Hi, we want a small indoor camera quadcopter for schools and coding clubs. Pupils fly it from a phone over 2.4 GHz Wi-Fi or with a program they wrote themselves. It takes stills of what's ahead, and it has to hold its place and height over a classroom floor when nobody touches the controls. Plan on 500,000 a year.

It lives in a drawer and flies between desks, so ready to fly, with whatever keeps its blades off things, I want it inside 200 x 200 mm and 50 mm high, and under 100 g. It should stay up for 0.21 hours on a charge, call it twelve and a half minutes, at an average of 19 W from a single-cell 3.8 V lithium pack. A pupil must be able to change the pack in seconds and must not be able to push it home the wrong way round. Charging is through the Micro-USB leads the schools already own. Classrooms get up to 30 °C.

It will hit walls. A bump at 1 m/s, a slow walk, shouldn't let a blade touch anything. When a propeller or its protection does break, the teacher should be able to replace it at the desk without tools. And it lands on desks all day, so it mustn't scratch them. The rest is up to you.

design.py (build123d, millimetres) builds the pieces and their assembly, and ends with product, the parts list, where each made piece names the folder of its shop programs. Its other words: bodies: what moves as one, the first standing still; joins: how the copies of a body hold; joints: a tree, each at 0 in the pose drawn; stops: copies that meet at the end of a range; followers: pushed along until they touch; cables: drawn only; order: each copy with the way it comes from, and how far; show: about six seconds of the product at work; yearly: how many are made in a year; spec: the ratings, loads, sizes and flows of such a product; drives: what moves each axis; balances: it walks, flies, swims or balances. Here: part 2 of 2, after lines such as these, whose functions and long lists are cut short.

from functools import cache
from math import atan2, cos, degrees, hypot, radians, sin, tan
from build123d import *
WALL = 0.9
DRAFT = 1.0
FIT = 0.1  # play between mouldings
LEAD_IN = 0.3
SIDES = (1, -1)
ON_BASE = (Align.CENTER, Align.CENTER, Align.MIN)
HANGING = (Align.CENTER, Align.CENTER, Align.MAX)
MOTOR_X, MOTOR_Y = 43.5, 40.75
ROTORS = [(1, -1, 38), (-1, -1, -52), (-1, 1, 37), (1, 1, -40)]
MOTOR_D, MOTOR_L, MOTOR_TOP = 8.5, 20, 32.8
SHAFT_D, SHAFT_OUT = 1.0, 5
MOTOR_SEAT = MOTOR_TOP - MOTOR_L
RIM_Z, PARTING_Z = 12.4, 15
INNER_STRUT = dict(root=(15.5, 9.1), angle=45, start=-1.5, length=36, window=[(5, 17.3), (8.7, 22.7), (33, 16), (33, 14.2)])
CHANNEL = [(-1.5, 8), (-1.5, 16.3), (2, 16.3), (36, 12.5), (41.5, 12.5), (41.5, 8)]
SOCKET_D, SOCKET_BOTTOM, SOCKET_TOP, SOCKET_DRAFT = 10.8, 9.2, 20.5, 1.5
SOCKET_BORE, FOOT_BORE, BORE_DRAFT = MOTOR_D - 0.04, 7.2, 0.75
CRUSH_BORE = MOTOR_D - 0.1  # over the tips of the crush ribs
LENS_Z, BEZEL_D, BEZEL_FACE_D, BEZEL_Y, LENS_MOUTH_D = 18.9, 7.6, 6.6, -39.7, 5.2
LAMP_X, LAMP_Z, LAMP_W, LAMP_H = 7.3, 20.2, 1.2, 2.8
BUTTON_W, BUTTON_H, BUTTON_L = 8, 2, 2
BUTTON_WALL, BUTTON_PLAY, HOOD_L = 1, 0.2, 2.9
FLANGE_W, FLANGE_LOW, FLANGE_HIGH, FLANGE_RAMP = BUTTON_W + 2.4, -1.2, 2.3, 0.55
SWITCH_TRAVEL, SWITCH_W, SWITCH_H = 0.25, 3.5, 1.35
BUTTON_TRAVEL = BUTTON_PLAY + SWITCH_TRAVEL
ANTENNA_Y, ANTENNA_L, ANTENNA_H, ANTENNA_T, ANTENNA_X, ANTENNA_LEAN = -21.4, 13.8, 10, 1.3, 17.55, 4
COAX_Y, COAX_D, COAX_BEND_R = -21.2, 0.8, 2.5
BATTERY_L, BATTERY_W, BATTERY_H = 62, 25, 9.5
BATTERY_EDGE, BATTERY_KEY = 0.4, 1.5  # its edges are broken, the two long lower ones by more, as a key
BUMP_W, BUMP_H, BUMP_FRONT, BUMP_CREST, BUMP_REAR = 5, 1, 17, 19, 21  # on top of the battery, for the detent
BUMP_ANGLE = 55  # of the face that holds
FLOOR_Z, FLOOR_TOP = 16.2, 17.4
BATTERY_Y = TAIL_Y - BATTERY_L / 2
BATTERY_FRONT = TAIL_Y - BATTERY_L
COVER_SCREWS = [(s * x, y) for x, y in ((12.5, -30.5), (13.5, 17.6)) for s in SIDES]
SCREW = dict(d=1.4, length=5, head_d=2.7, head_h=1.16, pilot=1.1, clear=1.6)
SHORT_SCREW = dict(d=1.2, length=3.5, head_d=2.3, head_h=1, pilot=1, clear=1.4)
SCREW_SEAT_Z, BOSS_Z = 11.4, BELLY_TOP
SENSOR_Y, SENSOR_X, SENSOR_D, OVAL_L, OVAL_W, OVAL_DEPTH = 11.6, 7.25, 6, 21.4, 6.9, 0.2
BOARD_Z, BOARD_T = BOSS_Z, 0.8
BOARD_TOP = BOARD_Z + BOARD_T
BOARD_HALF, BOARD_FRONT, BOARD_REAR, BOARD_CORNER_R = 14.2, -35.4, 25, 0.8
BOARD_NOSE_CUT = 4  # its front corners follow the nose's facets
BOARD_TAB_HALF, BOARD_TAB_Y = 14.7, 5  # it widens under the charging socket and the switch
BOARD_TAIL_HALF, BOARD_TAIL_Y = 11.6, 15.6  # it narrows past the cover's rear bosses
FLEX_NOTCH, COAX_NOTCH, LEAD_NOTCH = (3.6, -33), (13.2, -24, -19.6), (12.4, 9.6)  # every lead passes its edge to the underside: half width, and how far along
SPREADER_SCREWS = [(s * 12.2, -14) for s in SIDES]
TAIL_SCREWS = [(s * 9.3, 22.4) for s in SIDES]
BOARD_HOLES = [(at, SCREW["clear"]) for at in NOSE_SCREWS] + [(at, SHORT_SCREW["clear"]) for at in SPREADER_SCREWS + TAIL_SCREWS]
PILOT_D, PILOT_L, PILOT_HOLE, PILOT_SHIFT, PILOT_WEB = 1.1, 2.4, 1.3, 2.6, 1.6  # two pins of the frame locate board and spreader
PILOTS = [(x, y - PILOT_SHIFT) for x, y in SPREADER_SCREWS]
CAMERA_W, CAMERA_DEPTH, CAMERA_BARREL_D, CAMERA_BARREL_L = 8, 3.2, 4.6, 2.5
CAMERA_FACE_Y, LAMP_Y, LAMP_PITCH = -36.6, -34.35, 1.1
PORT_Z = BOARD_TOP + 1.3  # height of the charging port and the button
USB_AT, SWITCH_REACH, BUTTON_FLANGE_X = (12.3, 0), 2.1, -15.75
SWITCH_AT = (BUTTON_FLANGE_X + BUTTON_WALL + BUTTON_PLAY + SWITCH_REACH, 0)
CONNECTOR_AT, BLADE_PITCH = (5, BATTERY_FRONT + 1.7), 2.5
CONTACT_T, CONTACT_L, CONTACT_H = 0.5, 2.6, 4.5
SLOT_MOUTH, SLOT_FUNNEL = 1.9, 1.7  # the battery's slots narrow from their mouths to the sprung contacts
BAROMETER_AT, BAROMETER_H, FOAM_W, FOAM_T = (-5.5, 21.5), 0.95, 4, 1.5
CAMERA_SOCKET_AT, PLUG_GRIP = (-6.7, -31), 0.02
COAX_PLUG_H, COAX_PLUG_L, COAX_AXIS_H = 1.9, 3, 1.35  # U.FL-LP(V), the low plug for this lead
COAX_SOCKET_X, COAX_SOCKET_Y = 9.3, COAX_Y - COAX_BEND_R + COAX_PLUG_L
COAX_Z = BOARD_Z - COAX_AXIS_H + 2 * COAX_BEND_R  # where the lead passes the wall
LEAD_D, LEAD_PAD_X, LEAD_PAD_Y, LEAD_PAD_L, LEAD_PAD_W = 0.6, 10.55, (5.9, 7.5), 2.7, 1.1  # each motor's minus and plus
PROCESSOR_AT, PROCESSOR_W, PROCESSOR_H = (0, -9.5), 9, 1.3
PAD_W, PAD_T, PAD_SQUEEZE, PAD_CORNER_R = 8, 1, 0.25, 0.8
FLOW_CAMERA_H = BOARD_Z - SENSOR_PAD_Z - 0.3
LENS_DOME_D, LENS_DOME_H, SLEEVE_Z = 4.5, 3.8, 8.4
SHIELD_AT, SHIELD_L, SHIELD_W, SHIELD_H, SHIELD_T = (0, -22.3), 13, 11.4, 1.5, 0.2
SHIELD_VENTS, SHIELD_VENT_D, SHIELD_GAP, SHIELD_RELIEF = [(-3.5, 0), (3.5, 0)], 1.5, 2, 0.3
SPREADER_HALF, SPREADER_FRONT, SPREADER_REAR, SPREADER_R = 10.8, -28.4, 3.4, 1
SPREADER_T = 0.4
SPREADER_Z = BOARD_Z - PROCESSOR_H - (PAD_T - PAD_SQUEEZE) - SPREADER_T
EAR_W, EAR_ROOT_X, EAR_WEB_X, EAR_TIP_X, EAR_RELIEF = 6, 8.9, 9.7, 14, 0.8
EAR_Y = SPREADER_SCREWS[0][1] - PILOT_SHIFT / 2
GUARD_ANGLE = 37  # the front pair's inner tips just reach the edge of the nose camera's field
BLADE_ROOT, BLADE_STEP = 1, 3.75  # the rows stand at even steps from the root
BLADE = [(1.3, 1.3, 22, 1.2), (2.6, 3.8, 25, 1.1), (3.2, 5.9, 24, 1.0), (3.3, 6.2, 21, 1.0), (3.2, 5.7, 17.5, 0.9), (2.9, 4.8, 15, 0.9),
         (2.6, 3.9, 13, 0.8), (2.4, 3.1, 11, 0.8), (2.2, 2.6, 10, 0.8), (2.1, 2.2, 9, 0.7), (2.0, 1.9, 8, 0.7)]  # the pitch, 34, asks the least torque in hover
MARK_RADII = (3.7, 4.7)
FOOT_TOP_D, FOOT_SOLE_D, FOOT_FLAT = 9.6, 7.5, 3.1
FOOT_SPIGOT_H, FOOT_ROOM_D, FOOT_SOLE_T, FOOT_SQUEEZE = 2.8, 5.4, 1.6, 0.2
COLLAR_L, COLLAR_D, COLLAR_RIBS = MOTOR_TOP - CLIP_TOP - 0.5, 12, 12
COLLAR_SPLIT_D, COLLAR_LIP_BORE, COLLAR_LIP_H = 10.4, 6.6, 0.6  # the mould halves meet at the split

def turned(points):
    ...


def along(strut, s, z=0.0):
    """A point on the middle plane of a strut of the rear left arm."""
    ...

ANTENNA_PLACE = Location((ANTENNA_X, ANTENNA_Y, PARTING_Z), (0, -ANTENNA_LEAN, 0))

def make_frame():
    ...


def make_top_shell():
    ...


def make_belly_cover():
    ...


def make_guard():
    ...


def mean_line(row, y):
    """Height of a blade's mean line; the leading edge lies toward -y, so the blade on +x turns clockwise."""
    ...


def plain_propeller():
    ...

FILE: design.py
@cache
def make_propeller_cw():
    """Two small ridges at each root tell the clockwise pair."""
    with BuildPart() as marks:
        for r in MARK_RADII:
            row = [a + (b - a) * (r - BLADE_ROOT) / BLADE_STEP for a, b in zip(*BLADE[:2])]
            path = Edge.make_three_point_arc(*[(r - bend, y, mean_line(row, y) + row[3] / 2 - 0.15) for y, bend in ((-1, 0.15), (0.3, 0), (1.6, 0.25))])
            with BuildSketch(Plane(path @ 0, z_dir=path % 0)):
                Circle(0.3)
            sweep(path=path)
    with BuildPart() as propeller:
        add([plain_propeller(), marks.part, marks.part.rotate(Axis.Z, 180)])
    return propeller.part


@cache
def make_propeller_ccw():
    with BuildPart() as propeller:
        add(plain_propeller())
        mirror(about=Plane.XZ, mode=Mode.REPLACE)
    return propeller.part


@cache
def make_foot():
    """+x points to the body; the notch in the spigot lets the leads out."""
    with BuildPart() as foot:
        Cone(FOOT_SOLE_D / 2, FOOT_TOP_D / 2, SOCKET_BOTTOM, align=ON_BASE)
        for s in SIDES:
            with Locations(Rot(0, 0, s * 50) * Pos(FOOT_FLAT, 0, 0) * Rot(0, 9, 0)):
                Box(3, 10, 24, align=(Align.MIN, Align.CENTER, Align.CENTER), mode=Mode.SUBTRACT)
        fillet(foot.edges().group_by(Axis.Z)[0], 0.7)
        with Locations((0, 0, SOCKET_BOTTOM)):
            Cylinder(FOOT_BORE / 2 + FOOT_SQUEEZE, FOOT_SPIGOT_H, align=ON_BASE)
        chamfer(foot.edges().group_by(Axis.Z)[-1], LEAD_IN)
        with Locations((0, 0, FOOT_SOLE_T)):
            Cone(FOOT_ROOM_D / 2 - 0.7, FOOT_ROOM_D / 2, SOCKET_BOTTOM + FOOT_SPIGOT_H - FOOT_SOLE_T, align=ON_BASE, mode=Mode.SUBTRACT)
        with Locations((FOOT_BORE / 2, 0, SOCKET_BOTTOM)):
            Box(FOOT_BORE, 4, FOOT_SPIGOT_H, align=ON_BASE, mode=Mode.SUBTRACT)
    return foot.part


# ---------------------------------------------------------------- small made pieces
@cache
def make_motor_collar():
    """Its ribs keep fingers off the hot can and let the wash in. z counts from the motor's face, on which the lip stops."""
    split, low, high = COLLAR_SPLIT_D / 2, FIT - COLLAR_L, COLLAR_LIP_H / 2
    with BuildPart() as rib:  # inside the split it draws downward, outside it upward
        for start, end, foot, top in ((CRUSH_BORE / 2, split, 0.5, 0.8), (split, COLLAR_D / 2 - 0.1, 0.8, 0.5)):
            with BuildSketch(Plane.YZ.offset(start)):
                Polygon((-foot / 2, low), (foot / 2, low), (top / 2, high), (-top / 2, high), align=None)
            extrude(amount=end - start)
    with BuildPart() as collar:
        add(turned([(COLLAR_LIP_BORE / 2, 0), (split - 0.1, 0), (split - 0.1, COLLAR_LIP_H), (COLLAR_LIP_BORE / 2, COLLAR_LIP_H)]))
        with PolarLocations(0, COLLAR_RIBS):
            add(rib.part)
        add(turned([(split + 0.1, -COLLAR_L), (COLLAR_D / 2, -COLLAR_L), (COLLAR_D / 2, WALL - COLLAR_L), (split + 0.1, WALL - COLLAR_L)]))
    return collar.part


@cache
def make_power_button():
    """+z points out through the flank, from the flange's outer face; +y is up. Pressed home it lies flush, so that the wall takes the finger."""
    with BuildPart() as button:
        with BuildSketch():
            with Locations((0, (FLANGE_LOW + FLANGE_HIGH) / 2)):
                RectangleRounded(FLANGE_W, FLANGE_HIGH - FLANGE_LOW, 0.4)  # the flange stands between the wall and a rail
        extrude(amount=-BUTTON_WALL)
        with BuildSketch(Plane.YZ):  # a ramp, on which the rising plunger pushes the cap out, and which clears the board's edge
            Polygon((FLANGE_LOW, -BUTTON_WALL), (FLANGE_LOW + FLANGE_RAMP, -BUTTON_WALL), (FLANGE_LOW, FLANGE_RAMP - BUTTON_WALL), align=None)
        extrude(amount=FLANGE_W / 2, both=True, mode=Mode.SUBTRACT)
        with BuildSketch():
            RectangleRounded(BUTTON_W, BUTTON_H, 0.5)
        extrude(amount=BUTTON_L, taper=DRAFT)
        chamfer(button.edges().group_by(Axis.Z)[-1], 0.2)
        # A hood slides on the switch's body and keeps the cap square; it is open below, where the board comes up
        top, half = BOARD_TOP + SWITCH_H + FIT - PORT_Z, SWITCH_W / 2 + FIT
        with BuildSketch(Plane.XY.offset(-BUTTON_WALL)):
            side = [(half, top), (half, top - 0.7), (half + LEAD_IN, top - 1), (half + BUTTON_WALL, top - 1), (half + BUTTON_WALL, top + BUTTON_WALL)]
            Polygon(*side, *[(-a, b) for a, b in reversed(side)], align=None)
        extrude(amount=HOOD_L, dir=(0, 0, -1))
    return button.part


@cache
def make_light_guide():
    """It takes the lamp's light up from the board and turns it forward at a 45 degree face. x runs aft, y up."""
    face, shoulder, low, high, leg, foot = -37.6, -36.3, LAMP_Z - LAMP_H / 2, LAMP_Z + LAMP_H / 2, 0.9, BOARD_TOP + 0.9
    with BuildPart() as guide:
        with BuildSketch():
            Polygon((face, low), (shoulder, low), (shoulder, low - 1), (LAMP_Y - leg, low - 1.8), (LAMP_Y - leg, foot), (LAMP_Y + leg, foot),
                    (LAMP_Y + leg, high - 2 * leg), (LAMP_Y - leg, high), (face, high), align=None)
        extrude(amount=LAMP_W / 2 + 0.02, both=True)
        with BuildSketch(Plane.YZ.offset(LAMP_Y)):  # its foot spreads over all three diodes
            Polygon((foot, -1.5 * LAMP_PITCH), (foot + 2.5, -LAMP_W / 2), (foot + 2.5, LAMP_W / 2), (foot, 1.5 * LAMP_PITCH), align=None)
        extrude(amount=leg, both=True)
    return guide.part


@cache
def make_infrared_sleeve():
    """A black tube round each infrared lens keeps the sender's light from the receiver."""
    high, bore, outer = BOARD_Z - SLEEVE_Z, LENS_DOME_D / 2 - 0.04, SENSOR_D / 2 - 0.05
    with BuildPart() as sleeve:
        with BuildSketch(Plane.XZ):
            Polygon((bore + 0.2, 0), (outer + 0.6, 0), (outer + 0.6, 0.9), (outer, 0.9), (outer - 0.04, high), (bore + 0.25, high), (bore, high - 1), (bore, 0.3), align=None)
        revolve(axis=Axis.Z)
    return sleeve.part


def board_outline():
    """Corners of the board, anticlockwise."""
    (flex_x, flex_y), (coax_x, coax_front, coax_rear), (lead_x, lead_y), side = FLEX_NOTCH, COAX_NOTCH, LEAD_NOTCH, BOARD_HALF
    nose = [(flex_x, flex_y), (flex_x, BOARD_FRONT), (side - BOARD_NOSE_CUT, BOARD_FRONT), (side, BOARD_FRONT + BOARD_NOSE_CUT)]
    coax = [(side, coax_front - 1), (coax_x, coax_front), (coax_x, coax_rear), (side, coax_rear + 1)]
    waist = [(side, -lead_y), (lead_x, -lead_y), (lead_x, -BOARD_TAB_Y), (BOARD_TAB_HALF, -BOARD_TAB_Y)]
    tail = [(side, BOARD_TAIL_Y), (BOARD_TAIL_HALF, BOARD_TAIL_Y), (BOARD_TAIL_HALF, BOARD_REAR)]
    right = nose + coax + waist + [(x, -y) for x, y in reversed(waist)] + tail
    return right + [(-x, y) for x, y in reversed(right)]


@cache
def make_main_board():
    with BuildPart() as board:
        with BuildSketch() as outline:
            Polygon(*board_outline(), align=None)
            fillet(outline.vertices(), BOARD_CORNER_R)
            for at, diameter in BOARD_HOLES:
                with Locations(at):
                    Circle(diameter / 2, mode=Mode.SUBTRACT)
            with Locations(*PILOTS):
                Circle(PILOT_HOLE / 2, mode=Mode.SUBTRACT)
        extrude(amount=BOARD_T)
    return board.part


def bent_strip(points, thick, radius):
    """The section of a strip of sheet along a middle line with square bends."""
    with BuildSketch() as section:
        with BuildLine():
            FilletPolyline(*points, radius=radius + thick / 2)
            offset(amount=thick / 2, side=Side.BOTH, kind=Kind.INTERSECTION)
        make_face()
        for (x, y), (px, py) in ((points[0], points[1]), (points[-1], points[-2])):
            with Locations(Location((x, y), degrees(atan2(y - py, x - px)))):
                Rectangle(thick, 1.5 * thick, align=(Align.MIN, Align.CENTER), mode=Mode.SUBTRACT)
    return section.sketch


@cache
def make_heat_spreader():
    """A plate behind the vents; two cranked ears go over the pilots and under the board's middle screws."""
    rise, mid = BOARD_Z - SPREADER_Z - SPREADER_T, SPREADER_T / 2
    with BuildPart() as spreader:
        with BuildSketch():
            with Locations((0, (SPREADER_FRONT + SPREADER_REAR) / 2)):
                RectangleRounded(2 * SPREADER_HALF, SPREADER_REAR - SPREADER_FRONT, SPREADER_R)
            with Locations(*[(s * (EAR_ROOT_X + 2), EAR_Y) for s in SIDES]):
                Rectangle(4, EAR_W + 2 * EAR_RELIEF, mode=Mode.SUBTRACT)
        extrude(amount=SPREADER_T)
        with BuildSketch(Plane.XZ.offset(-EAR_Y)):  # ears
            add(bent_strip([(EAR_ROOT_X - 1, mid), (EAR_WEB_X + mid, mid), (EAR_WEB_X + mid, rise + mid), (EAR_TIP_X, rise + mid)], SPREADER_T, SPREADER_T))
            mirror(about=Plane.YZ)
        extrude(amount=EAR_W / 2, both=True)
        for places, diameter in ((SPREADER_SCREWS, SHORT_SCREW["clear"]), (PILOTS, PILOT_HOLE)):
            with Locations(*places):
                Cylinder(diameter / 2, 2 * rise, align=ON_BASE, mode=Mode.SUBTRACT)
    return spreader.part


@cache
def make_shield_can():
    """A lid over the radio, drawn open side up; the end walls are split where the strip carried it."""
    mid, bend = SHIELD_T / 2, 2 * SHIELD_T
    with BuildPart() as can:
        with BuildSketch():
            Rectangle(SHIELD_L - 2 * (bend + SHIELD_RELIEF), SHIELD_W - 2 * (bend + SHIELD_RELIEF))
        extrude(amount=SHIELD_T)
        for plane, across, along_it in ((Plane.YZ, SHIELD_W, SHIELD_L), (Plane.XZ, SHIELD_L, SHIELD_W)):
            with BuildSketch(plane):
                edge = across / 2 - mid
                add(bent_strip([(-edge, SHIELD_H), (-edge, mid), (edge, mid), (edge, SHIELD_H)], SHIELD_T, SHIELD_T))
            extrude(amount=along_it / 2 - bend - SHIELD_RELIEF, both=True)
        with Locations(*[(s * SHIELD_L / 2, 0) for s in SIDES]):
            Box(2 * (bend + SHIELD_RELIEF), SHIELD_GAP, SHIELD_H, align=ON_BASE, mode=Mode.SUBTRACT)
        with Locations(*SHIELD_VENTS):
            Hole(SHIELD_VENT_D / 2, SHIELD_H)
    return can.part


@cache
def make_thermal_pad():
    with BuildPart() as pad:
        with BuildSketch():
            RectangleRounded(PAD_W, PAD_W, PAD_CORNER_R)
        extrude(amount=PAD_T)
    return pad.part


@cache
def make_barometer_foam():
    with BuildPart() as foam:  # keeps the rotor wash off the barometer; its adhesive leaves the port free
        with BuildSketch():
            RectangleRounded(FOAM_W, FOAM_W, PAD_CORNER_R)
        extrude(amount=FOAM_T)
    return foam.part


# ---------------------------------------------------------------- the bought motor, from its front face
CAN_WALL, TUBE_D, BUSH_D, BUSH_L, NOSE_H, TUBE_END = 0.4, 2.6, 2, 1.6, 0.3, -15.3
MAGNET_D, WINDING_BORE, WINDING_D, COMMUTATOR_D, CAP_Z = 6.4, 6.65, 7.45, 1.9, -19


@cache
def make_motor_can():
    r, inner = MOTOR_D / 2, MOTOR_D / 2 - CAN_WALL
    with BuildPart() as can:
        add(turned([(BUSH_D / 2, TUBE_END), (TUBE_D / 2, TUBE_END), (TUBE_D / 2, -0.6), (inner, -0.6), (inner, -MOTOR_L), (r, -MOTOR_L), (r, 0), (1.5, 0), (1.5, NOSE_H), (BUSH_D / 2, NOSE_H)]))
        fillet(can.edges().filter_by(GeomType.CIRCLE).group_by(SortBy.RADIUS)[-1].sort_by(Axis.Z)[-1], 0.4)
        with PolarLocations(MOTOR_D * 0.3, 3, 90):
            Hole(0.35, 0.3)
    return can.part


@cache
def make_motor_bush():
    with BuildPart() as bush:
        Cylinder(BUSH_D / 2, BUSH_L, align=ON_BASE)
        Hole(SHAFT_D / 2 + 0.02)
    return bush.part


@cache
def make_motor_magnet():
    with BuildPart() as magnet:
        with Locations((0, 0, TUBE_END)):
            Cylinder(MAGNET_D / 2, 13, align=ON_BASE)
        Hole(TUBE_D / 2, MOTOR_L)
    return magnet.part


@cache
def make_motor_cap():
    """The rear cap, with a brush on each side of the commutator."""
    with BuildPart() as cap:
        with Locations((0, 0, CAP_Z)):
            Cylinder(MOTOR_D / 2 - CAN_WALL, MOTOR_L + CAP_Z - 0.3, align=HANGING)
        for s in SIDES:
            with Locations((s * 2.6, s * 1.3, CAP_Z)):
                Box(1, 1, 1.3, align=ON_BASE)
            with Locations((s * 0.9, s * (COMMUTATOR_D / 2 + 0.06), CAP_Z + 0.5)):
                Box(3.4, 0.1, 0.6, align=ON_BASE)
    return cap.part


@cache
def make_motor_shaft():
    with BuildPart() as shaft:
        with Locations((0, 0, SHAFT_OUT)):
            Cylinder(SHAFT_D / 2, SHAFT_OUT - CAP_Z - 0.02, align=HANGING)
        chamfer(shaft.edges().filter_by(GeomType.CIRCLE), 0.1)
    return shaft.part


@cache
def make_motor_winding():
    """The hollow cup winding on its commutator."""
    disc = TUBE_END - 0.4
    with BuildPart() as winding:
        add(turned([(SHAFT_D / 2, CAP_Z + 0.2), (COMMUTATOR_D / 2, CAP_Z + 0.2), (COMMUTATOR_D / 2, disc - 1), (WINDING_D / 2, disc - 1), (WINDING_D / 2, -1.2), (WINDING_BORE / 2, -1.2), (WINDING_BORE / 2, disc), (SHAFT_D / 2, disc)]))
    return winding.part


# ---------------------------------------------------------------- other bought parts
CONTACTS = [(k * BLADE_PITCH, 0) for k in (-1, 0, 1)]  # minus, thermistor, plus


@cache
def make_battery():
    with BuildPart() as battery:
        Box(BATTERY_W, BATTERY_L, BATTERY_H, align=ON_BASE)
        fillet(battery.edges().filter_by(Axis.Z), 1)
        chamfer(battery.edges().group_by(Axis.Z)[0] + battery.edges().group_by(Axis.Z)[-1], BATTERY_EDGE)
        with BuildSketch(Plane.XZ):  # the key
            Polygon((BATTERY_W / 2 - BATTERY_KEY, 0), (BATTERY_W / 2, 0), (BATTERY_W / 2, BATTERY_KEY), align=None)
            mirror(about=Plane.YZ)
        extrude(amount=BATTERY_L / 2, both=True, mode=Mode.SUBTRACT)
        with BuildSketch(Plane.XY.offset(BATTERY_H / 2)):  # seam between the halves of its case
            Rectangle(BATTERY_W + 1, BATTERY_L + 1)
            RectangleRounded(BATTERY_W - 2 * FIT, BATTERY_L - 2 * FIT, 1 - FIT, mode=Mode.SUBTRACT)
        extrude(amount=0.2, mode=Mode.SUBTRACT)
        with BuildSketch(Plane.XZ.offset(1.6 - BATTERY_L / 2)):  # grip ridges with sloping ends, above and below
            side = [(5, -0.6), (6, 0), (6, BATTERY_H), (5, BATTERY_H + 0.6)]
            Polygon(*side, *[(-a, b) for a, b in reversed(side)], align=None)
        extrude(amount=0.7, both=True)
        with BuildSketch(Plane.YZ):
            with Locations((-BATTERY_Y, BATTERY_H)):
                Polygon((BUMP_FRONT, 0), (BUMP_REAR, 0), (BUMP_REAR - BUMP_H / tan(radians(BUMP_ANGLE)), BUMP_H), (BUMP_CREST, BUMP_H), align=None)
        extrude(amount=BUMP_W / 2, both=True)
        with Locations((CONNECTOR_AT[0], -BATTERY_L / 2)):  # notch with three contact slots
            Box(4 * BLADE_PITCH - 1.4, 7, 1, align=ON_BASE, mode=Mode.SUBTRACT)
        with BuildSketch():
            side = [(SLOT_MOUTH / 2, 0), (CONTACT_T / 2, SLOT_FUNNEL), (CONTACT_T / 2, CONNECTOR_AT[1] - BATTERY_FRONT + CONTACT_L / 2 + 0.4)]
            with Locations(*[(CONNECTOR_AT[0] + x, -BATTERY_L / 2) for x, _ in CONTACTS]):
                Polygon(*side, *[(-a, b) for a, b in reversed(side)], align=None)
        extrude(amount=CONTACT_H + 0.5, mode=Mode.SUBTRACT)
    return battery.part


@cache
def make_battery_connector():
    with BuildPart() as connector:
        Box(3 * BLADE_PITCH + 0.5, 3.2, FLOOR_TOP - BOARD_TOP, align=ON_BASE)
        with BuildSketch(Plane.XY.offset(FLOOR_TOP - BOARD_TOP)):  # each blade is coined to a lead-in
            side = [(CONTACT_T / 2, -CONTACT_L / 2), (CONTACT_T / 2, CONTACT_L / 2 - 0.4), (CONTACT_T / 5, CONTACT_L / 2)]
            with Locations(*CONTACTS):
                Polygon(*side, *[(-a, b) for a, b in reversed(side)], align=None)
        extrude(amount=CONTACT_H)
    return connector.part


@cache
def make_nose_camera():
    """+z looks forward, from the holder's face."""
    with BuildPart() as camera:
        Box(CAMERA_W, CAMERA_W, CAMERA_DEPTH, align=HANGING)  # holder and sensor
        Cylinder(CAMERA_BARREL_D / 2, CAMERA_BARREL_L, align=ON_BASE)
        chamfer(camera.edges().group_by(Axis.Z)[-1], LEAD_IN)
        with Locations((0, 0, CAMERA_BARREL_L)):
            CounterSinkHole(1.1, 1.6, 1, 120)
    return camera.part


@cache
def make_camera_lens():
    with BuildPart() as lens:
        Cylinder(1.1, 0.8, align=ON_BASE)
        fillet(lens.edges().group_by(Axis.Z)[-1], 0.4)
    return lens.part


@cache
def make_flow_camera():
    with BuildPart() as camera:
        Box(5, 5, 2, align=ON_BASE)
        Cylinder(2, FLOW_CAMERA_H, align=ON_BASE)
        with Locations((0, 0, FLOW_CAMERA_H)):
            CounterSinkHole(0.5, 0.9, 0.5, 110)
    return camera.part


@cache
def make_infrared_lens():
    """Sender and receiver have the same dark dome."""
    with BuildPart() as lens:
        Cylinder(LENS_DOME_D / 2, LENS_DOME_H, align=ON_BASE)
        fillet(lens.edges().group_by(Axis.Z)[-1], LENS_DOME_D / 2 - 0.2)
    return lens.part


@cache
def make_antenna():
    with BuildPart() as antenna:
        with BuildSketch(Plane.YZ):
            with Locations((0, ANTENNA_H / 2 + 0.1)):
                RectangleRounded(ANTENNA_L, ANTENNA_H, 0.8)
        extrude(amount=ANTENNA_T)
        chamfer(antenna.edges().group_by(Axis.X)[-1], 0.5)
    return antenna.part


@cache
def make_coax_socket():
    with BuildPart() as socket:  # U.FL
        Box(2.6, 2.6, 0.35, align=ON_BASE)
        Cylinder(1, 1.25, align=ON_BASE)
    return socket.part


@cache
def make_coax_plug():
    with BuildPart() as plug:  # U.FL
        with Locations((0, 0, 0.35)):
            Cylinder(1.35, COAX_PLUG_H - 0.35, align=ON_BASE)
            Cylinder(0.99, 0.9, align=ON_BASE, mode=Mode.SUBTRACT)
        with Locations((0, COAX_PLUG_L, COAX_AXIS_H)):  # the ferrule
            Box(1.2, COAX_PLUG_L - 1.1, 1, align=(Align.CENTER, Align.MAX, Align.CENTER))
    return plug.part


@cache
def make_camera_socket():
    with BuildPart() as socket:  # board-to-board, 14 ways
        Box(6, 2.6, 0.8, align=ON_BASE)
        with Locations((0, 0, 0.2)):
            Box(4.4, 1.6, 0.6, align=ON_BASE, mode=Mode.SUBTRACT)
    return socket.part


@cache
def make_camera_plug():
    with BuildPart() as plug:  # on a stiffener at the end of the flexible circuit
        with Locations((0, 0, 0.2)):
            Box(4.4 + 2 * PLUG_GRIP, 1.6 + 2 * PLUG_GRIP, 0.8, align=ON_BASE)
        with Locations((0, 0, 1)):
            Box(6, 3, 0.4, align=ON_BASE)
    return plug.part


@cache
def make_usb_socket():
    """Micro-USB B: the mouth is 6.9 x 1.85 and faces +x."""
    with BuildPart() as socket:
        with BuildSketch(Plane.YZ.offset(-1.55)):
            Polygon((-2.9, 0), (2.9, 0), (3.75, 0.9), (3.75, 2.5), (-3.75, 2.5), (-3.75, 0.9), align=None)
        extrude(amount=5)
        with BuildSketch(Plane.YZ):
            Polygon((-2.75, 0.35), (2.75, 0.35), (3.45, 1.1), (3.45, 2.2), (-3.45, 2.2), (-3.45, 1.1), align=None)
        extrude(amount=4, mode=Mode.SUBTRACT)
        with Locations((1.3, 0, 1.6)):
            Box(2.8, 5, 0.6)
    return socket.part


@cache
def make_switch_body():
    with BuildPart() as switch:  # side-push tactile switch, its plunger toward -x
        Box(2.9, SWITCH_W, SWITCH_H, align=ON_BASE)
        with Locations((-1.45, 0, 0.7)):
            Box(2 * (0.8 + SWITCH_TRAVEL), 1.8, 0.9, mode=Mode.SUBTRACT)
    return switch.part


@cache
def make_switch_plunger():
    with BuildPart() as plunger:
        with Locations((-SWITCH_REACH, 0, 0.7)):
            Box(SWITCH_REACH - 0.65, 1.7, 0.8, align=(Align.MIN, Align.CENTER, Align.CENTER))
    return plunger.part


@cache
def make_processor():
    with BuildPart() as chip:
        Box(PROCESSOR_W, PROCESSOR_W, PROCESSOR_H, align=ON_BASE)
    return chip.part


@cache
def make_barometer():
    with BuildPart() as chip:
        Box(2, 2.5, BAROMETER_H, align=ON_BASE)
    return chip.part


def tapping_screw(d, length, head_d, head_h, **holes):
    with BuildPart() as screw:
        add(turned([(0, -length), (0.1 * d, -length), (d / 2, 0.8 * d - length), (d / 2, 0), (head_d / 2, 0), (head_d / 2, 0.55 * head_h), (head_d / 2 - 0.4, head_h), (0, head_h)]))
        with BuildSketch(Plane.XY.offset(head_h)):
            Rectangle(0.6 * head_d, 0.4)
            Rectangle(0.4, 0.6 * head_d)
        extrude(amount=-0.6 * head_h, mode=Mode.SUBTRACT)
    return screw.part


@cache
def make_screw():
    return tapping_screw(**SCREW)


@cache
def make_short_screw():
    return tapping_screw(**SHORT_SCREW)


# ---------------------------------------------------------------- places
def on_board(x, y, angle=0):
    return Location((x, y, BOARD_TOP), (0, 0, angle))


def under_board(x, y):
    return Location((x, y, BOARD_Z), (180, 0, 0))


def outward(sx, sy):
    return Vector(sx * cos(radians(GUARD_ANGLE)), sy * sin(radians(GUARD_ANGLE)), 0)


MOTORS = [Location((sx * MOTOR_X, sy * MOTOR_Y, MOTOR_TOP)) for sx, sy, _ in ROTORS]
PROPELLERS = [place * Rot(0, 0, angle) for place, (_, _, angle) in zip(MOTORS, ROTORS)]
GUARDS = [Plane((sx * MOTOR_X, sy * MOTOR_Y, 0), x_dir=outward(sx, sy), z_dir=(0, 0, 1)).location for sx, sy, _ in ROTORS]
FEET = [Location((sx * MOTOR_X, sy * MOTOR_Y, 0), (0, 0, -90 * sy)) for sx, sy, _ in ROTORS]
COAX_SOCKETS = [under_board(s * COAX_SOCKET_X, COAX_SOCKET_Y) for s in SIDES]
ANTENNAS = [ANTENNA_PLACE, Location((-ANTENNA_X, ANTENNA_Y, PARTING_Z), (0, ANTENNA_LEAN, 0)) * Rot(0, 0, 180)]
CAMERA = Location((0, CAMERA_FACE_Y, LENS_Z), (90, 0, 0))
SENSORS = [under_board(s * SENSOR_X, SENSOR_Y) for s in SIDES]
BUTTON = Plane((BUTTON_FLANGE_X, 0, PORT_Z), x_dir=(0, -1, 0), z_dir=(-1, 0, 0)).location
SCREWS = [Location((x, y, SCREW_SEAT_Z), (180, 0, 0)) for x, y in COVER_SCREWS]
SHORT_SCREWS = [under_board(x, y) * Pos(0, 0, z) for places, z in ((TAIL_SCREWS, 0), (SPREADER_SCREWS, SPREADER_T)) for x, y in places]


def way_through(points, sx=1, sy=1):
    """A cable's places and headings, mirrored to its side of the aircraft."""
    return [["frame", *[[round(a * b, 2) for a, b in zip(Vector(v), (sx, sy, 1))] for v in point]] for point in points]


def motor_lead(sx, sy, lower):
    """From the motor's cap, round a bend in the foot, along the channel and down through a notch of the board to its pad."""
    drop, way = 0.4 + 0.68 * lower, along(INNER_STRUT, 0) - along(INNER_STRUT, 1)
    (body_s, body_z), (tip_s, tip_z) = CHANNEL[2:4]
    climb = way + Vector(0, 0, (body_z - tip_z) / (tip_s - body_s))
    pad_y, pad_z = LEAD_PAD_Y[lower], BOARD_Z - LEAD_D / 2
    return way_through([((MOTOR_X + 1.1, MOTOR_Y + 0.95 + 0.7 * lower, MOTOR_SEAT + 0.3), (0, 0, -1)),
                        ((MOTOR_X + 1.0, MOTOR_Y - 1.4, 10.85 - 0.6 * lower), (-0.1, -1, 0.05)),
                        (along(INNER_STRUT, tip_s + 3.6, tip_z - drop - 0.5), climb),
                        (along(INNER_STRUT, tip_s - 2, tip_z - drop + 0.2), climb),
                        (along(INNER_STRUT, body_s + 3, body_z - drop - 0.35), climb),
                        (along(INNER_STRUT, body_s + 1, body_z - drop - 0.3), way + Vector(0, 0, -0.15)),
                        (along(INNER_STRUT, -0.5, 14.5 - 0.8 * lower), way + Vector(0, 0, -0.6)),
                        ((LEAD_NOTCH[0] - 0.1, pad_y + 0.15, pad_z), (-1, -0.4 + 0.15 * lower, -0.05)),
                        ((LEAD_PAD_X, pad_y, pad_z), (-1, 0, 0))], sx, sy)


def antenna_lead(side):
    """From the plug round a loop under the board, up past its edge and out through the wall's slot."""
    r, x, y, z = COAX_BEND_R, COAX_SOCKET_X, COAX_SOCKET_Y - COAX_PLUG_L, BOARD_Z - COAX_AXIS_H
    return way_through([((x, y, z), (0, -1, 0)), ((x + r, y - r, z), (1, 0, 0)), ((x + 2 * r, y, z), (0, 1, 0)), ((x + 2 * r, COAX_Y, z + r), (0, 0, 1)),
                        ((x + 3 * r, COAX_Y, COAX_Z), (1, 0, 0)), ((ANTENNA_X, COAX_Y, COAX_Z), (1, 0, 0))], side)


def camera_lead():
    """The flexible circuit hangs through the notch in the board's nose, and is folded back to its socket."""
    y, z, (socket_x, socket_y) = CAMERA_FACE_Y + CAMERA_DEPTH - 0.3, BOARD_Z - 1.2, CAMERA_SOCKET_AT
    return way_through([((-1, y, LENS_Z - CAMERA_W / 2), (0, 0, -1)), ((-1, y, BOARD_Z), (0, 0, -1)), ((-1, y + 1.2, z), (0, 1, 0)),
                        ((-2.5, socket_y, z), (-1, 0, 0)), ((socket_x + 3, socket_y, z), (-1, 0, 0))])


if __name__ == "__main__":
    assembly = Compound(children=[
        Location() * make_frame(),  # Frame-1
        Location() * make_top_shell(),  # Top shell-1
        Location() * make_belly_cover(),  # Belly cover-1
        *[place * make_propeller_cw() for place in PROPELLERS[0::2]],  # Propeller CW
        *[place * make_propeller_ccw() for place in PROPELLERS[1::2]],  # Propeller CCW
        *[place * make_guard() for place in GUARDS],  # Guard
        *[place * make_foot() for place in FEET],  # Foot
        *[place * make_motor_collar() for place in MOTORS],  # Motor collar
        *[place * make_motor_can() for place in MOTORS],  # Motor can
        *[place * make_motor_magnet() for place in MOTORS],  # Motor magnet
        *[place * Pos(0, 0, z) * make_motor_bush() for z in (NOSE_H - BUSH_L, TUBE_END) for place in MOTORS],  # Motor bush
        *[place * make_motor_cap() for place in MOTORS],  # Motor brush cap
        *[place * make_motor_shaft() for place in MOTORS],  # Motor shaft
        *[place * make_motor_winding() for place in MOTORS],  # Motor winding
        BUTTON * make_power_button(),  # Power button-1
        Plane.YZ.offset(LAMP_X).location * make_light_guide(),  # Light guide-1
        CAMERA * make_nose_camera(),  # Nose camera-1
        CAMERA * Pos(0, 0, CAMERA_BARREL_L - 1) * make_camera_lens(),  # Camera lens-1
        *[place * make_antenna() for place in ANTENNAS],  # Antenna
        Location((0, 0, BOARD_Z)) * make_main_board(),  # Main board-1
        under_board(*PROCESSOR_AT) * make_processor(),  # Vision processor-1
        under_board(*PROCESSOR_AT) * Pos(0, 0, BOARD_Z - SPREADER_Z - SPREADER_T - PAD_T) * make_thermal_pad(),  # Thermal pad-1
        Location((0, 0, SPREADER_Z)) * make_heat_spreader(),  # Heat spreader-1
        Location((*SHIELD_AT, BOARD_Z - SHIELD_H)) * make_shield_can(),  # Shield can-1
        under_board(0, SENSOR_Y) * make_flow_camera(),  # Flow camera-1
        SENSORS[0] * make_infrared_lens(),  # Infrared sender-1
        SENSORS[1] * make_infrared_lens(),  # Infrared receiver-1
        *[place * make_infrared_sleeve() for place in SENSORS],  # Infrared sleeve
        on_board(*BAROMETER_AT) * make_barometer(),  # Barometer-1
        on_board(*BAROMETER_AT) * Pos(0, 0, BAROMETER_H) * make_barometer_foam(),  # Barometer foam-1
        on_board(*USB_AT) * make_usb_socket(),  # Charging socket-1
        on_board(*SWITCH_AT) * make_switch_body(),  # Power switch-1
        on_board(*SWITCH_AT) * make_switch_plunger(),  # Switch plunger-1
        on_board(*CONNECTOR_AT) * make_battery_connector(),  # Battery connector-1
        under_board(*CAMERA_SOCKET_AT) * make_camera_socket(),  # Camera socket-1
        under_board(*CAMERA_SOCKET_AT) * make_camera_plug(),  # Camera plug-1
        *[place * make_coax_socket() for place in COAX_SOCKETS],  # Antenna socket
        *[place * make_coax_plug() for place in COAX_SOCKETS],  # Antenna plug
        Location((0, BATTERY_Y, FLOOR_TOP)) * make_battery(),  # Battery-1
        *[place * make_screw() for place in SCREWS],  # Screw
        *[place * make_short_screw() for place in SHORT_SCREWS],  # Short screw
    ])

FOUR, TWO = (1, 2, 3, 4), (1, 2)
UP, DOWN = [0, 0, 1], [0, 0, -1]
MOTOR = "coreless motor 8.5 x 20, shaft 1, 3.7 V 3 A, 0.63 ohm, 50000 rpm"
SWITCH = "side-push tactile switch 3.5 x 2.9, 12 V 50 mA, 3 N"
NOSE_CAMERA = "camera module 5 MP, 82.6 degrees, 3 V 0.1 A, on a flexible circuit"
ROTOR_NAMES = ["front left rotor", "front right rotor", "rear right rotor", "rear left rotor"]
PROPELLER_NAMES = ["Propeller CW-1", "Propeller CCW-1", "Propeller CW-2", "Propeller CCW-2"]
LEAD_COLOURS = [("blue", "red"), ("black", "white")] * 2  # minus to the inner pad, plus to the outer
GREY, BLACK = "#4b4e53 plastic", "black plastic"


def copies(name, numbers=FOUR):
    return [f"{name}-{k}" for k in numbers]


def spin(turns):
    return {name: 360 * turns * (-1 if k % 2 == 0 else 1) for k, name in enumerate(ROTOR_NAMES)}


product = {
    "name": "Palm-sized camera quadcopter",
    "yearly": 500000,
    "pieces": {
        "Frame": {"folder": "frame", "material": "PC-ABS", "finish": GREY},
        "Top shell": {"folder": "top_shell", "material": "PC-ABS", "finish": "white plastic"},
        "Belly cover": {"folder": "belly_cover", "material": "PC-ABS", "finish": "#5d6167 plastic"},
        "Propeller CW": {"folder": "propeller_cw", "material": "PA6", "finish": "#3b3f47 plastic"},
        "Propeller CCW": {"folder": "propeller_ccw", "material": "PA6", "finish": "#3b3f47 plastic"},
        "Guard": {"folder": "guard", "material": "PA6", "finish": BLACK},

        "Foot": {"folder": "foot", "material": "TPE", "finish": "#3c3d40 rubber"},
        "Motor collar": {"folder": "motor_collar", "material": "PC-ABS", "finish": GREY},
        "Power button": {"folder": "power_button", "material": "PC-ABS", "finish": GREY},
        "Light guide": {"folder": "light_guide", "material": "PC", "finish": "clear"},
        "Infrared sleeve": {"folder": "infrared_sleeve", "material": "TPE", "finish": "black rubber"},
        "Main board": {"folder": "main_board", "material": "FR4", "finish": "black"},
        "Heat spreader": {"folder": "heat_spreader", "material": "aluminium 5052-H32", "finish": "#1c1d20 anodised aluminium"},
        "Shield can": {"folder": "shield_can", "material": "nickel silver", "finish": "nickel"},
        "Thermal pad": {"folder": "thermal_pad", "material": "silicone", "finish": "light blue rubber"},
        "Barometer foam": {"folder": "barometer_foam", "material": "foam", "finish": "black foam"},
        "Motor can": {"bought": MOTOR, "material": "steel, nickel plated", "finish": "nickel", "grams": 1.9},
        "Motor magnet": {"bought": MOTOR, "material": "neodymium", "finish": "steel", "grams": 2.5},
        "Motor bush": {"bought": MOTOR, "material": "sintered bronze", "finish": "bronze", "grams": 0.025},
        "Motor brush cap": {"bought": MOTOR, "material": "PBT", "finish": BLACK, "grams": 0.06},
        "Motor shaft": {"bought": MOTOR, "material": "stainless steel", "finish": "steel", "grams": 0.15},
        "Motor winding": {"bought": MOTOR, "material": "copper", "finish": "copper", "grams": 0.8},
        "Battery": {"bought": "lithium polymer battery pack 3.8 V 1100 mAh, 15 A peak, 62 x 25 x 9.5, with protection board and thermistor", "material": "PC", "finish": "#26272a plastic", "grams": 25},
        "Battery connector": {"bought": "blade connector, 3 ways, 2.5 pitch, 15 A peak", "material": "gilded copper alloy in LCP", "finish": "gold", "grams": 0.3},
        "Nose camera": {"bought": NOSE_CAMERA, "material": "LCP", "finish": BLACK, "grams": 0.5},
        "Camera lens": {"bought": NOSE_CAMERA, "material": "glass", "finish": "#141a2e glass", "grams": 0.01},
        "Camera socket": {"bought": "board-to-board socket, 14 ways, 0.4 pitch", "material": "LCP", "finish": BLACK, "grams": 0.02},
        "Camera plug": {"bought": "board-to-board plug, 14 ways, 0.4 pitch, keyed", "material": "LCP", "finish": "#c8862a plastic", "grams": 0.03},
        "Flow camera": {"bought": "optical flow camera module 5 x 5, 3 V 20 mA, reflowable", "material": "LCP", "finish": BLACK, "grams": 0.12},
        "Infrared sender": {"bought": "infrared emitter 850 nm, 100 mA, 10 ns, beam 20 degrees, dome 4.5", "material": "epoxy", "finish": "#0c0c10 glass", "grams": 0.08},
        "Infrared receiver": {"bought": "infrared PIN photodiode with daylight filter, 10 ns, dome 4.5", "material": "epoxy", "finish": "#0c0c10 glass", "grams": 0.08},
        "Antenna": {"bought": "antenna 2.4 GHz on a carrier, self-adhesive, with coaxial lead", "material": "ABS", "finish": BLACK, "grams": 0.25},
        "Antenna socket": {"bought": "U.FL socket", "material": "brass", "finish": "gold", "grams": 0.02},
        "Antenna plug": {"bought": "U.FL plug, 1.9 high", "material": "brass", "finish": "gold", "grams": 0.05},
        "Charging socket": {"bought": "Micro-USB B socket, 5 V 1.8 A", "material": "stainless steel", "finish": "steel", "grams": 0.25},
        "Power switch": {"bought": SWITCH, "material": "LCP", "finish": "steel", "grams": 0.03},
        "Switch plunger": {"bought": SWITCH, "material": "LCP", "finish": BLACK, "grams": 0.005},
        "Vision processor": {"bought": "vision processor with stacked memory, BGA 9 x 9, 1 W", "material": "epoxy", "finish": BLACK, "grams": 0.25},
        "Barometer": {"bought": "barometer BMP280", "material": "steel", "finish": "steel", "grams": 0.01},
        "Screw": {"bought": "TAPPING 1.4x5", "finish": "blackened steel"},
        "Short screw": {"bought": "TAPPING 1.2x3.5", "finish": "blackened steel"},
    },
    "bodies": {
        "frame": ["Frame-1"],
        **{name: [f"Motor shaft-{k}", f"Motor winding-{k}", propeller] for k, name, propeller in zip(FOUR, ROTOR_NAMES, PROPELLER_NAMES)},
        "button": ["Power button-1"],
        "plunger": ["Switch plunger-1"],
    },
    "joins": [
        *[[f"Motor can-{k}", "Frame-1", "press"] for k in FOUR],
        *[[f"Motor collar-{k}", f"Motor can-{k}", "press"] for k in FOUR],
        *[[propeller, f"Motor shaft-{k}", "press"] for k, propeller in zip(FOUR, PROPELLER_NAMES)],
        *[[f"Foot-{k}", "Frame-1", "press"] for k in FOUR],
        *[[f"Guard-{k}", "Frame-1", "snap"] for k in FOUR],
        ["Top shell-1", "Frame-1", "snap"],
        ["Battery-1", "Frame-1", "snap"],  # it slides to its stops, and a detent holds it until it is drawn out by hand
        # Camera and light guide are only a light push fit; the shell's tab keeps them there
        ["Nose camera-1", "Frame-1", "press"],
        ["Light guide-1", "Frame-1", "press"],
        *[[f"Antenna-{k}", "Frame-1", "glue"] for k in TWO],
        *[[part, "Main board-1", "solder"] for part in ["Vision processor-1", "Shield can-1", "Flow camera-1", "Infrared sender-1", "Infrared receiver-1", "Barometer-1", "Charging socket-1",
                                                        "Power switch-1", "Battery connector-1", "Camera socket-1", *copies("Antenna socket", TWO)]],
        ["Infrared sleeve-1", "Infrared sender-1", "press"],
        ["Infrared sleeve-2", "Infrared receiver-1", "press"],
        ["Thermal pad-1", "Heat spreader-1", "glue"],
        ["Barometer foam-1", "Barometer-1", "glue"],
        # The plugs come on the leads of camera and antennas; their spring contacts hold them, and they pull out again
        ["Camera plug-1", "Camera socket-1", "press"],
        *[[f"Antenna plug-{k}", f"Antenna socket-{k}", "press"] for k in TWO],
    ],
    "joints": [
        *[{"name": name, "type": "hinge", "on": "frame", "moves": name, "at": list(place.position), "axis": UP} for name, place in zip(ROTOR_NAMES, MOTORS)],
        {"name": "power button", "type": "slide", "on": "frame", "moves": "button", "at": [BUTTON_FLANGE_X, 0, PORT_Z], "axis": [1, 0, 0], "range": [0, BUTTON_TRAVEL]},
        {"name": "switch", "type": "slide", "on": "frame", "moves": "plunger", "at": [*SWITCH_AT, BOARD_TOP + 0.7], "axis": [1, 0, 0], "range": [0, SWITCH_TRAVEL]},
    ],
    "followers": [{"joint": "switch", "between": ["Switch plunger-1", "Power button-1"], "toward": -1}],
    "stops": [  # the button's stroke ends when the plunger bottoms
        {"joint": "power button", "at": 0, "between": ["Power button-1", "Frame-1"]},
        {"joint": "switch", "at": SWITCH_TRAVEL, "between": ["Switch plunger-1", "Power switch-1"]},
    ],
    # Direct drive: 0.44 mN m at best efficiency, 3.5 mN m stalled until the current limit brings it to 2.4, 50000 rpm without load.
    # Like all such motors they fly well above the first figure, cooled by the wash: hover takes 15000 rpm, 1.1 to 1.3 mN m and 1.7 to 2 A, and loses 2.3 to 3.2 W,
    # which at 18 K/W brings a bare can to 65 to 80 C in a room; with its collar on it gets hotter. So warm, full throttle lifts at least 1.43 times the 88 g on a full pack,
    # 1.2 times at 3.8 V and 1.1 times at 3.5 V, where it lands by itself.
    "drives": [{"joint": name, "by": [f"Motor can-{k}", f"Motor shaft-{k}"], "rated": 0.00044, "peak": 0.0035, "speed": 50000 * 6, "brake": False} for k, name in zip(FOUR, ROTOR_NAMES)],
    "balances": True,
    # Supply rails
    #   VBAT   3.0 to 4.35 V, 5 A mean, 15 A peak: battery -> blade connector J1 -> inner plane -> motors and converters
    #   VBUS   5 V, 0.8 A: Micro-USB J2 -> charger U6 (4.35 V), which watches the pack's thermistor -> VBAT. It charges switched off.
    #   +3V0   3 V, 0.7 A: step-down U7, which still holds when full throttle pulls the battery down -> flight controller, radio, flash, sensors and both cameras
    #   +0V9   0.95 V, 1 A: step-down U8, and +1V8, 0.1 A: regulator U13; the flight controller starts both -> vision processor U1, clocked by U12
    # Loads and inputs
    #   Motors 1 to 4, 3.3 A each at full throttle: low-side MOSFETs Q1 to Q4 (5 A, 20 A peak) with flyback diodes and shunts, pulsed by the
    #     flight controller U2. It holds each to 3.5 A, and stops all when one stays blocked for 0.2 s.
    #     Two 28 AWG leads each, through the strut's channel, soldered to pads J4 to J7. No brakes or encoders.
    #   Nose camera: flexible circuit -> J3 -> U1. Flow camera A1: soldered, -> U1.
    #   Inertial unit U4, barometer U5, and the time-of-flight chip U11 with its infrared sender and receiver: soldered, -> U2.
    #   Antennas: coaxial leads -> J8, J9 -> antenna switch U10 -> radio U3.
    #   Status lamp under the light guide: red, green and blue diodes lit by U2; the charger too lights the blue one, through Q5.
    #   Power button SW1 carries only the start signal: it starts U7, which U2 then holds on; when it is pressed again, or the charging lead
    #     goes in, U2 lets go and the gates' resistors stop all motors.
    "cables": [
        *[{"d": LEAD_D, "finish": f"{colours[lower]} rubber", "through": motor_lead(sx, sy, lower)} for (sx, sy, _), colours in zip(ROTORS, LEAD_COLOURS) for lower in (0, 1)],
        *[{"d": COAX_D, "finish": "black rubber", "through": antenna_lead(s)} for s in SIDES],
        {"d": 0.2, "finish": "#c8862a plastic", "through": camera_lead()},
    ],
    "order": [
        {"group": "board", "steps": [
            {"put": ["Main board-1"]},
            {"put": ["Barometer-1", "Charging socket-1", "Battery connector-1"], "from": UP, "travel": 10},
            {"put": ["Power switch-1", "Switch plunger-1"], "from": UP, "travel": 10},
            {"put": ["Vision processor-1", "Shield can-1", "Flow camera-1", "Infrared sender-1", "Infrared receiver-1", "Camera socket-1", *copies("Antenna socket", TWO)], "from": DOWN, "travel": 10},
            {"put": copies("Infrared sleeve", TWO), "from": DOWN, "travel": 10},
            {"put": ["Barometer foam-1"], "from": UP, "travel": 10},
        ]},
        {"group": "spreader", "steps": [{"put": ["Heat spreader-1"]}, {"put": ["Thermal pad-1"], "from": UP, "travel": 10}]},
        {"put": ["Frame-1"]},
        *[{"put": [f"Motor {part}-{k}" for part in ("can", "magnet", "bush", "brush cap", "shaft", "winding")] + [f"Motor bush-{k + 4}"], "from": UP, "travel": 20} for k in FOUR],
        {"put": copies("Foot"), "from": DOWN, "travel": 10},
        {"put": ["Light guide-1"], "path": [[0, 2.5, 0], [0, 0, 20]]},
        {"put": ["Nose camera-1", "Camera lens-1"], "path": [[0, 3.5, 0], [0, 0, 20]]},
        # From here to the cover's screws the frame lies belly up. Each lead drops into a slot that is open to the rim, and is bent outward while the board goes in.
        {"put": ["Power button-1"], "from": DOWN, "travel": 10},
        *[{"put": [f"Antenna-{k}"], "path": [[s * 0.8, 0, 0], [0, 0, -20]]} for k, s in zip(TWO, SIDES)],
        {"put": ["@board"], "from": DOWN, "travel": 20},
        {"put": copies("Short screw", TWO), "from": DOWN, "travel": 12},
        # The plugs are pressed toward the posts that back the board, and the motors' leads are soldered to its open face.
        {"put": [*copies("Antenna plug", TWO), "Camera plug-1"], "from": DOWN, "travel": 10},
        {"put": ["@spreader"], "from": DOWN, "travel": 10},
        {"put": copies("Short screw", (3, 4)), "from": DOWN, "travel": 12},
        {"put": ["Belly cover-1"], "from": DOWN, "travel": 12},
        {"put": copies("Screw"), "from": DOWN, "travel": 12},
        {"put": ["Top shell-1"], "from": UP, "travel": 15},
        {"put": copies("Motor collar"), "from": UP, "travel": 20},
        {"put": PROPELLER_NAMES, "from": UP, "travel": 10},
        *[{"put": [f"Guard-{k}"], "from": list(outward(sx, sy)), "travel": 25} for k, (sx, sy, _) in zip(FOUR, ROTORS)],
        {"put": ["Battery-1"], "from": [0, 1, 0], "travel": 65},
    ],
    "show": [
        {"move": {"power button": BUTTON_TRAVEL}, "seconds": 0.3},
        {"move": {"power button": 0}, "light": True, "seconds": 0.3},
        {"move": spin(2), "seconds": 1.5},
        {"move": spin(14), "seconds": 4, "steady": True},
    ],
    "spec": {"grams": 88, "size": [178, 171, 41], "volts": 3.8, "watts": 19, "run_hours": 0.21},
}
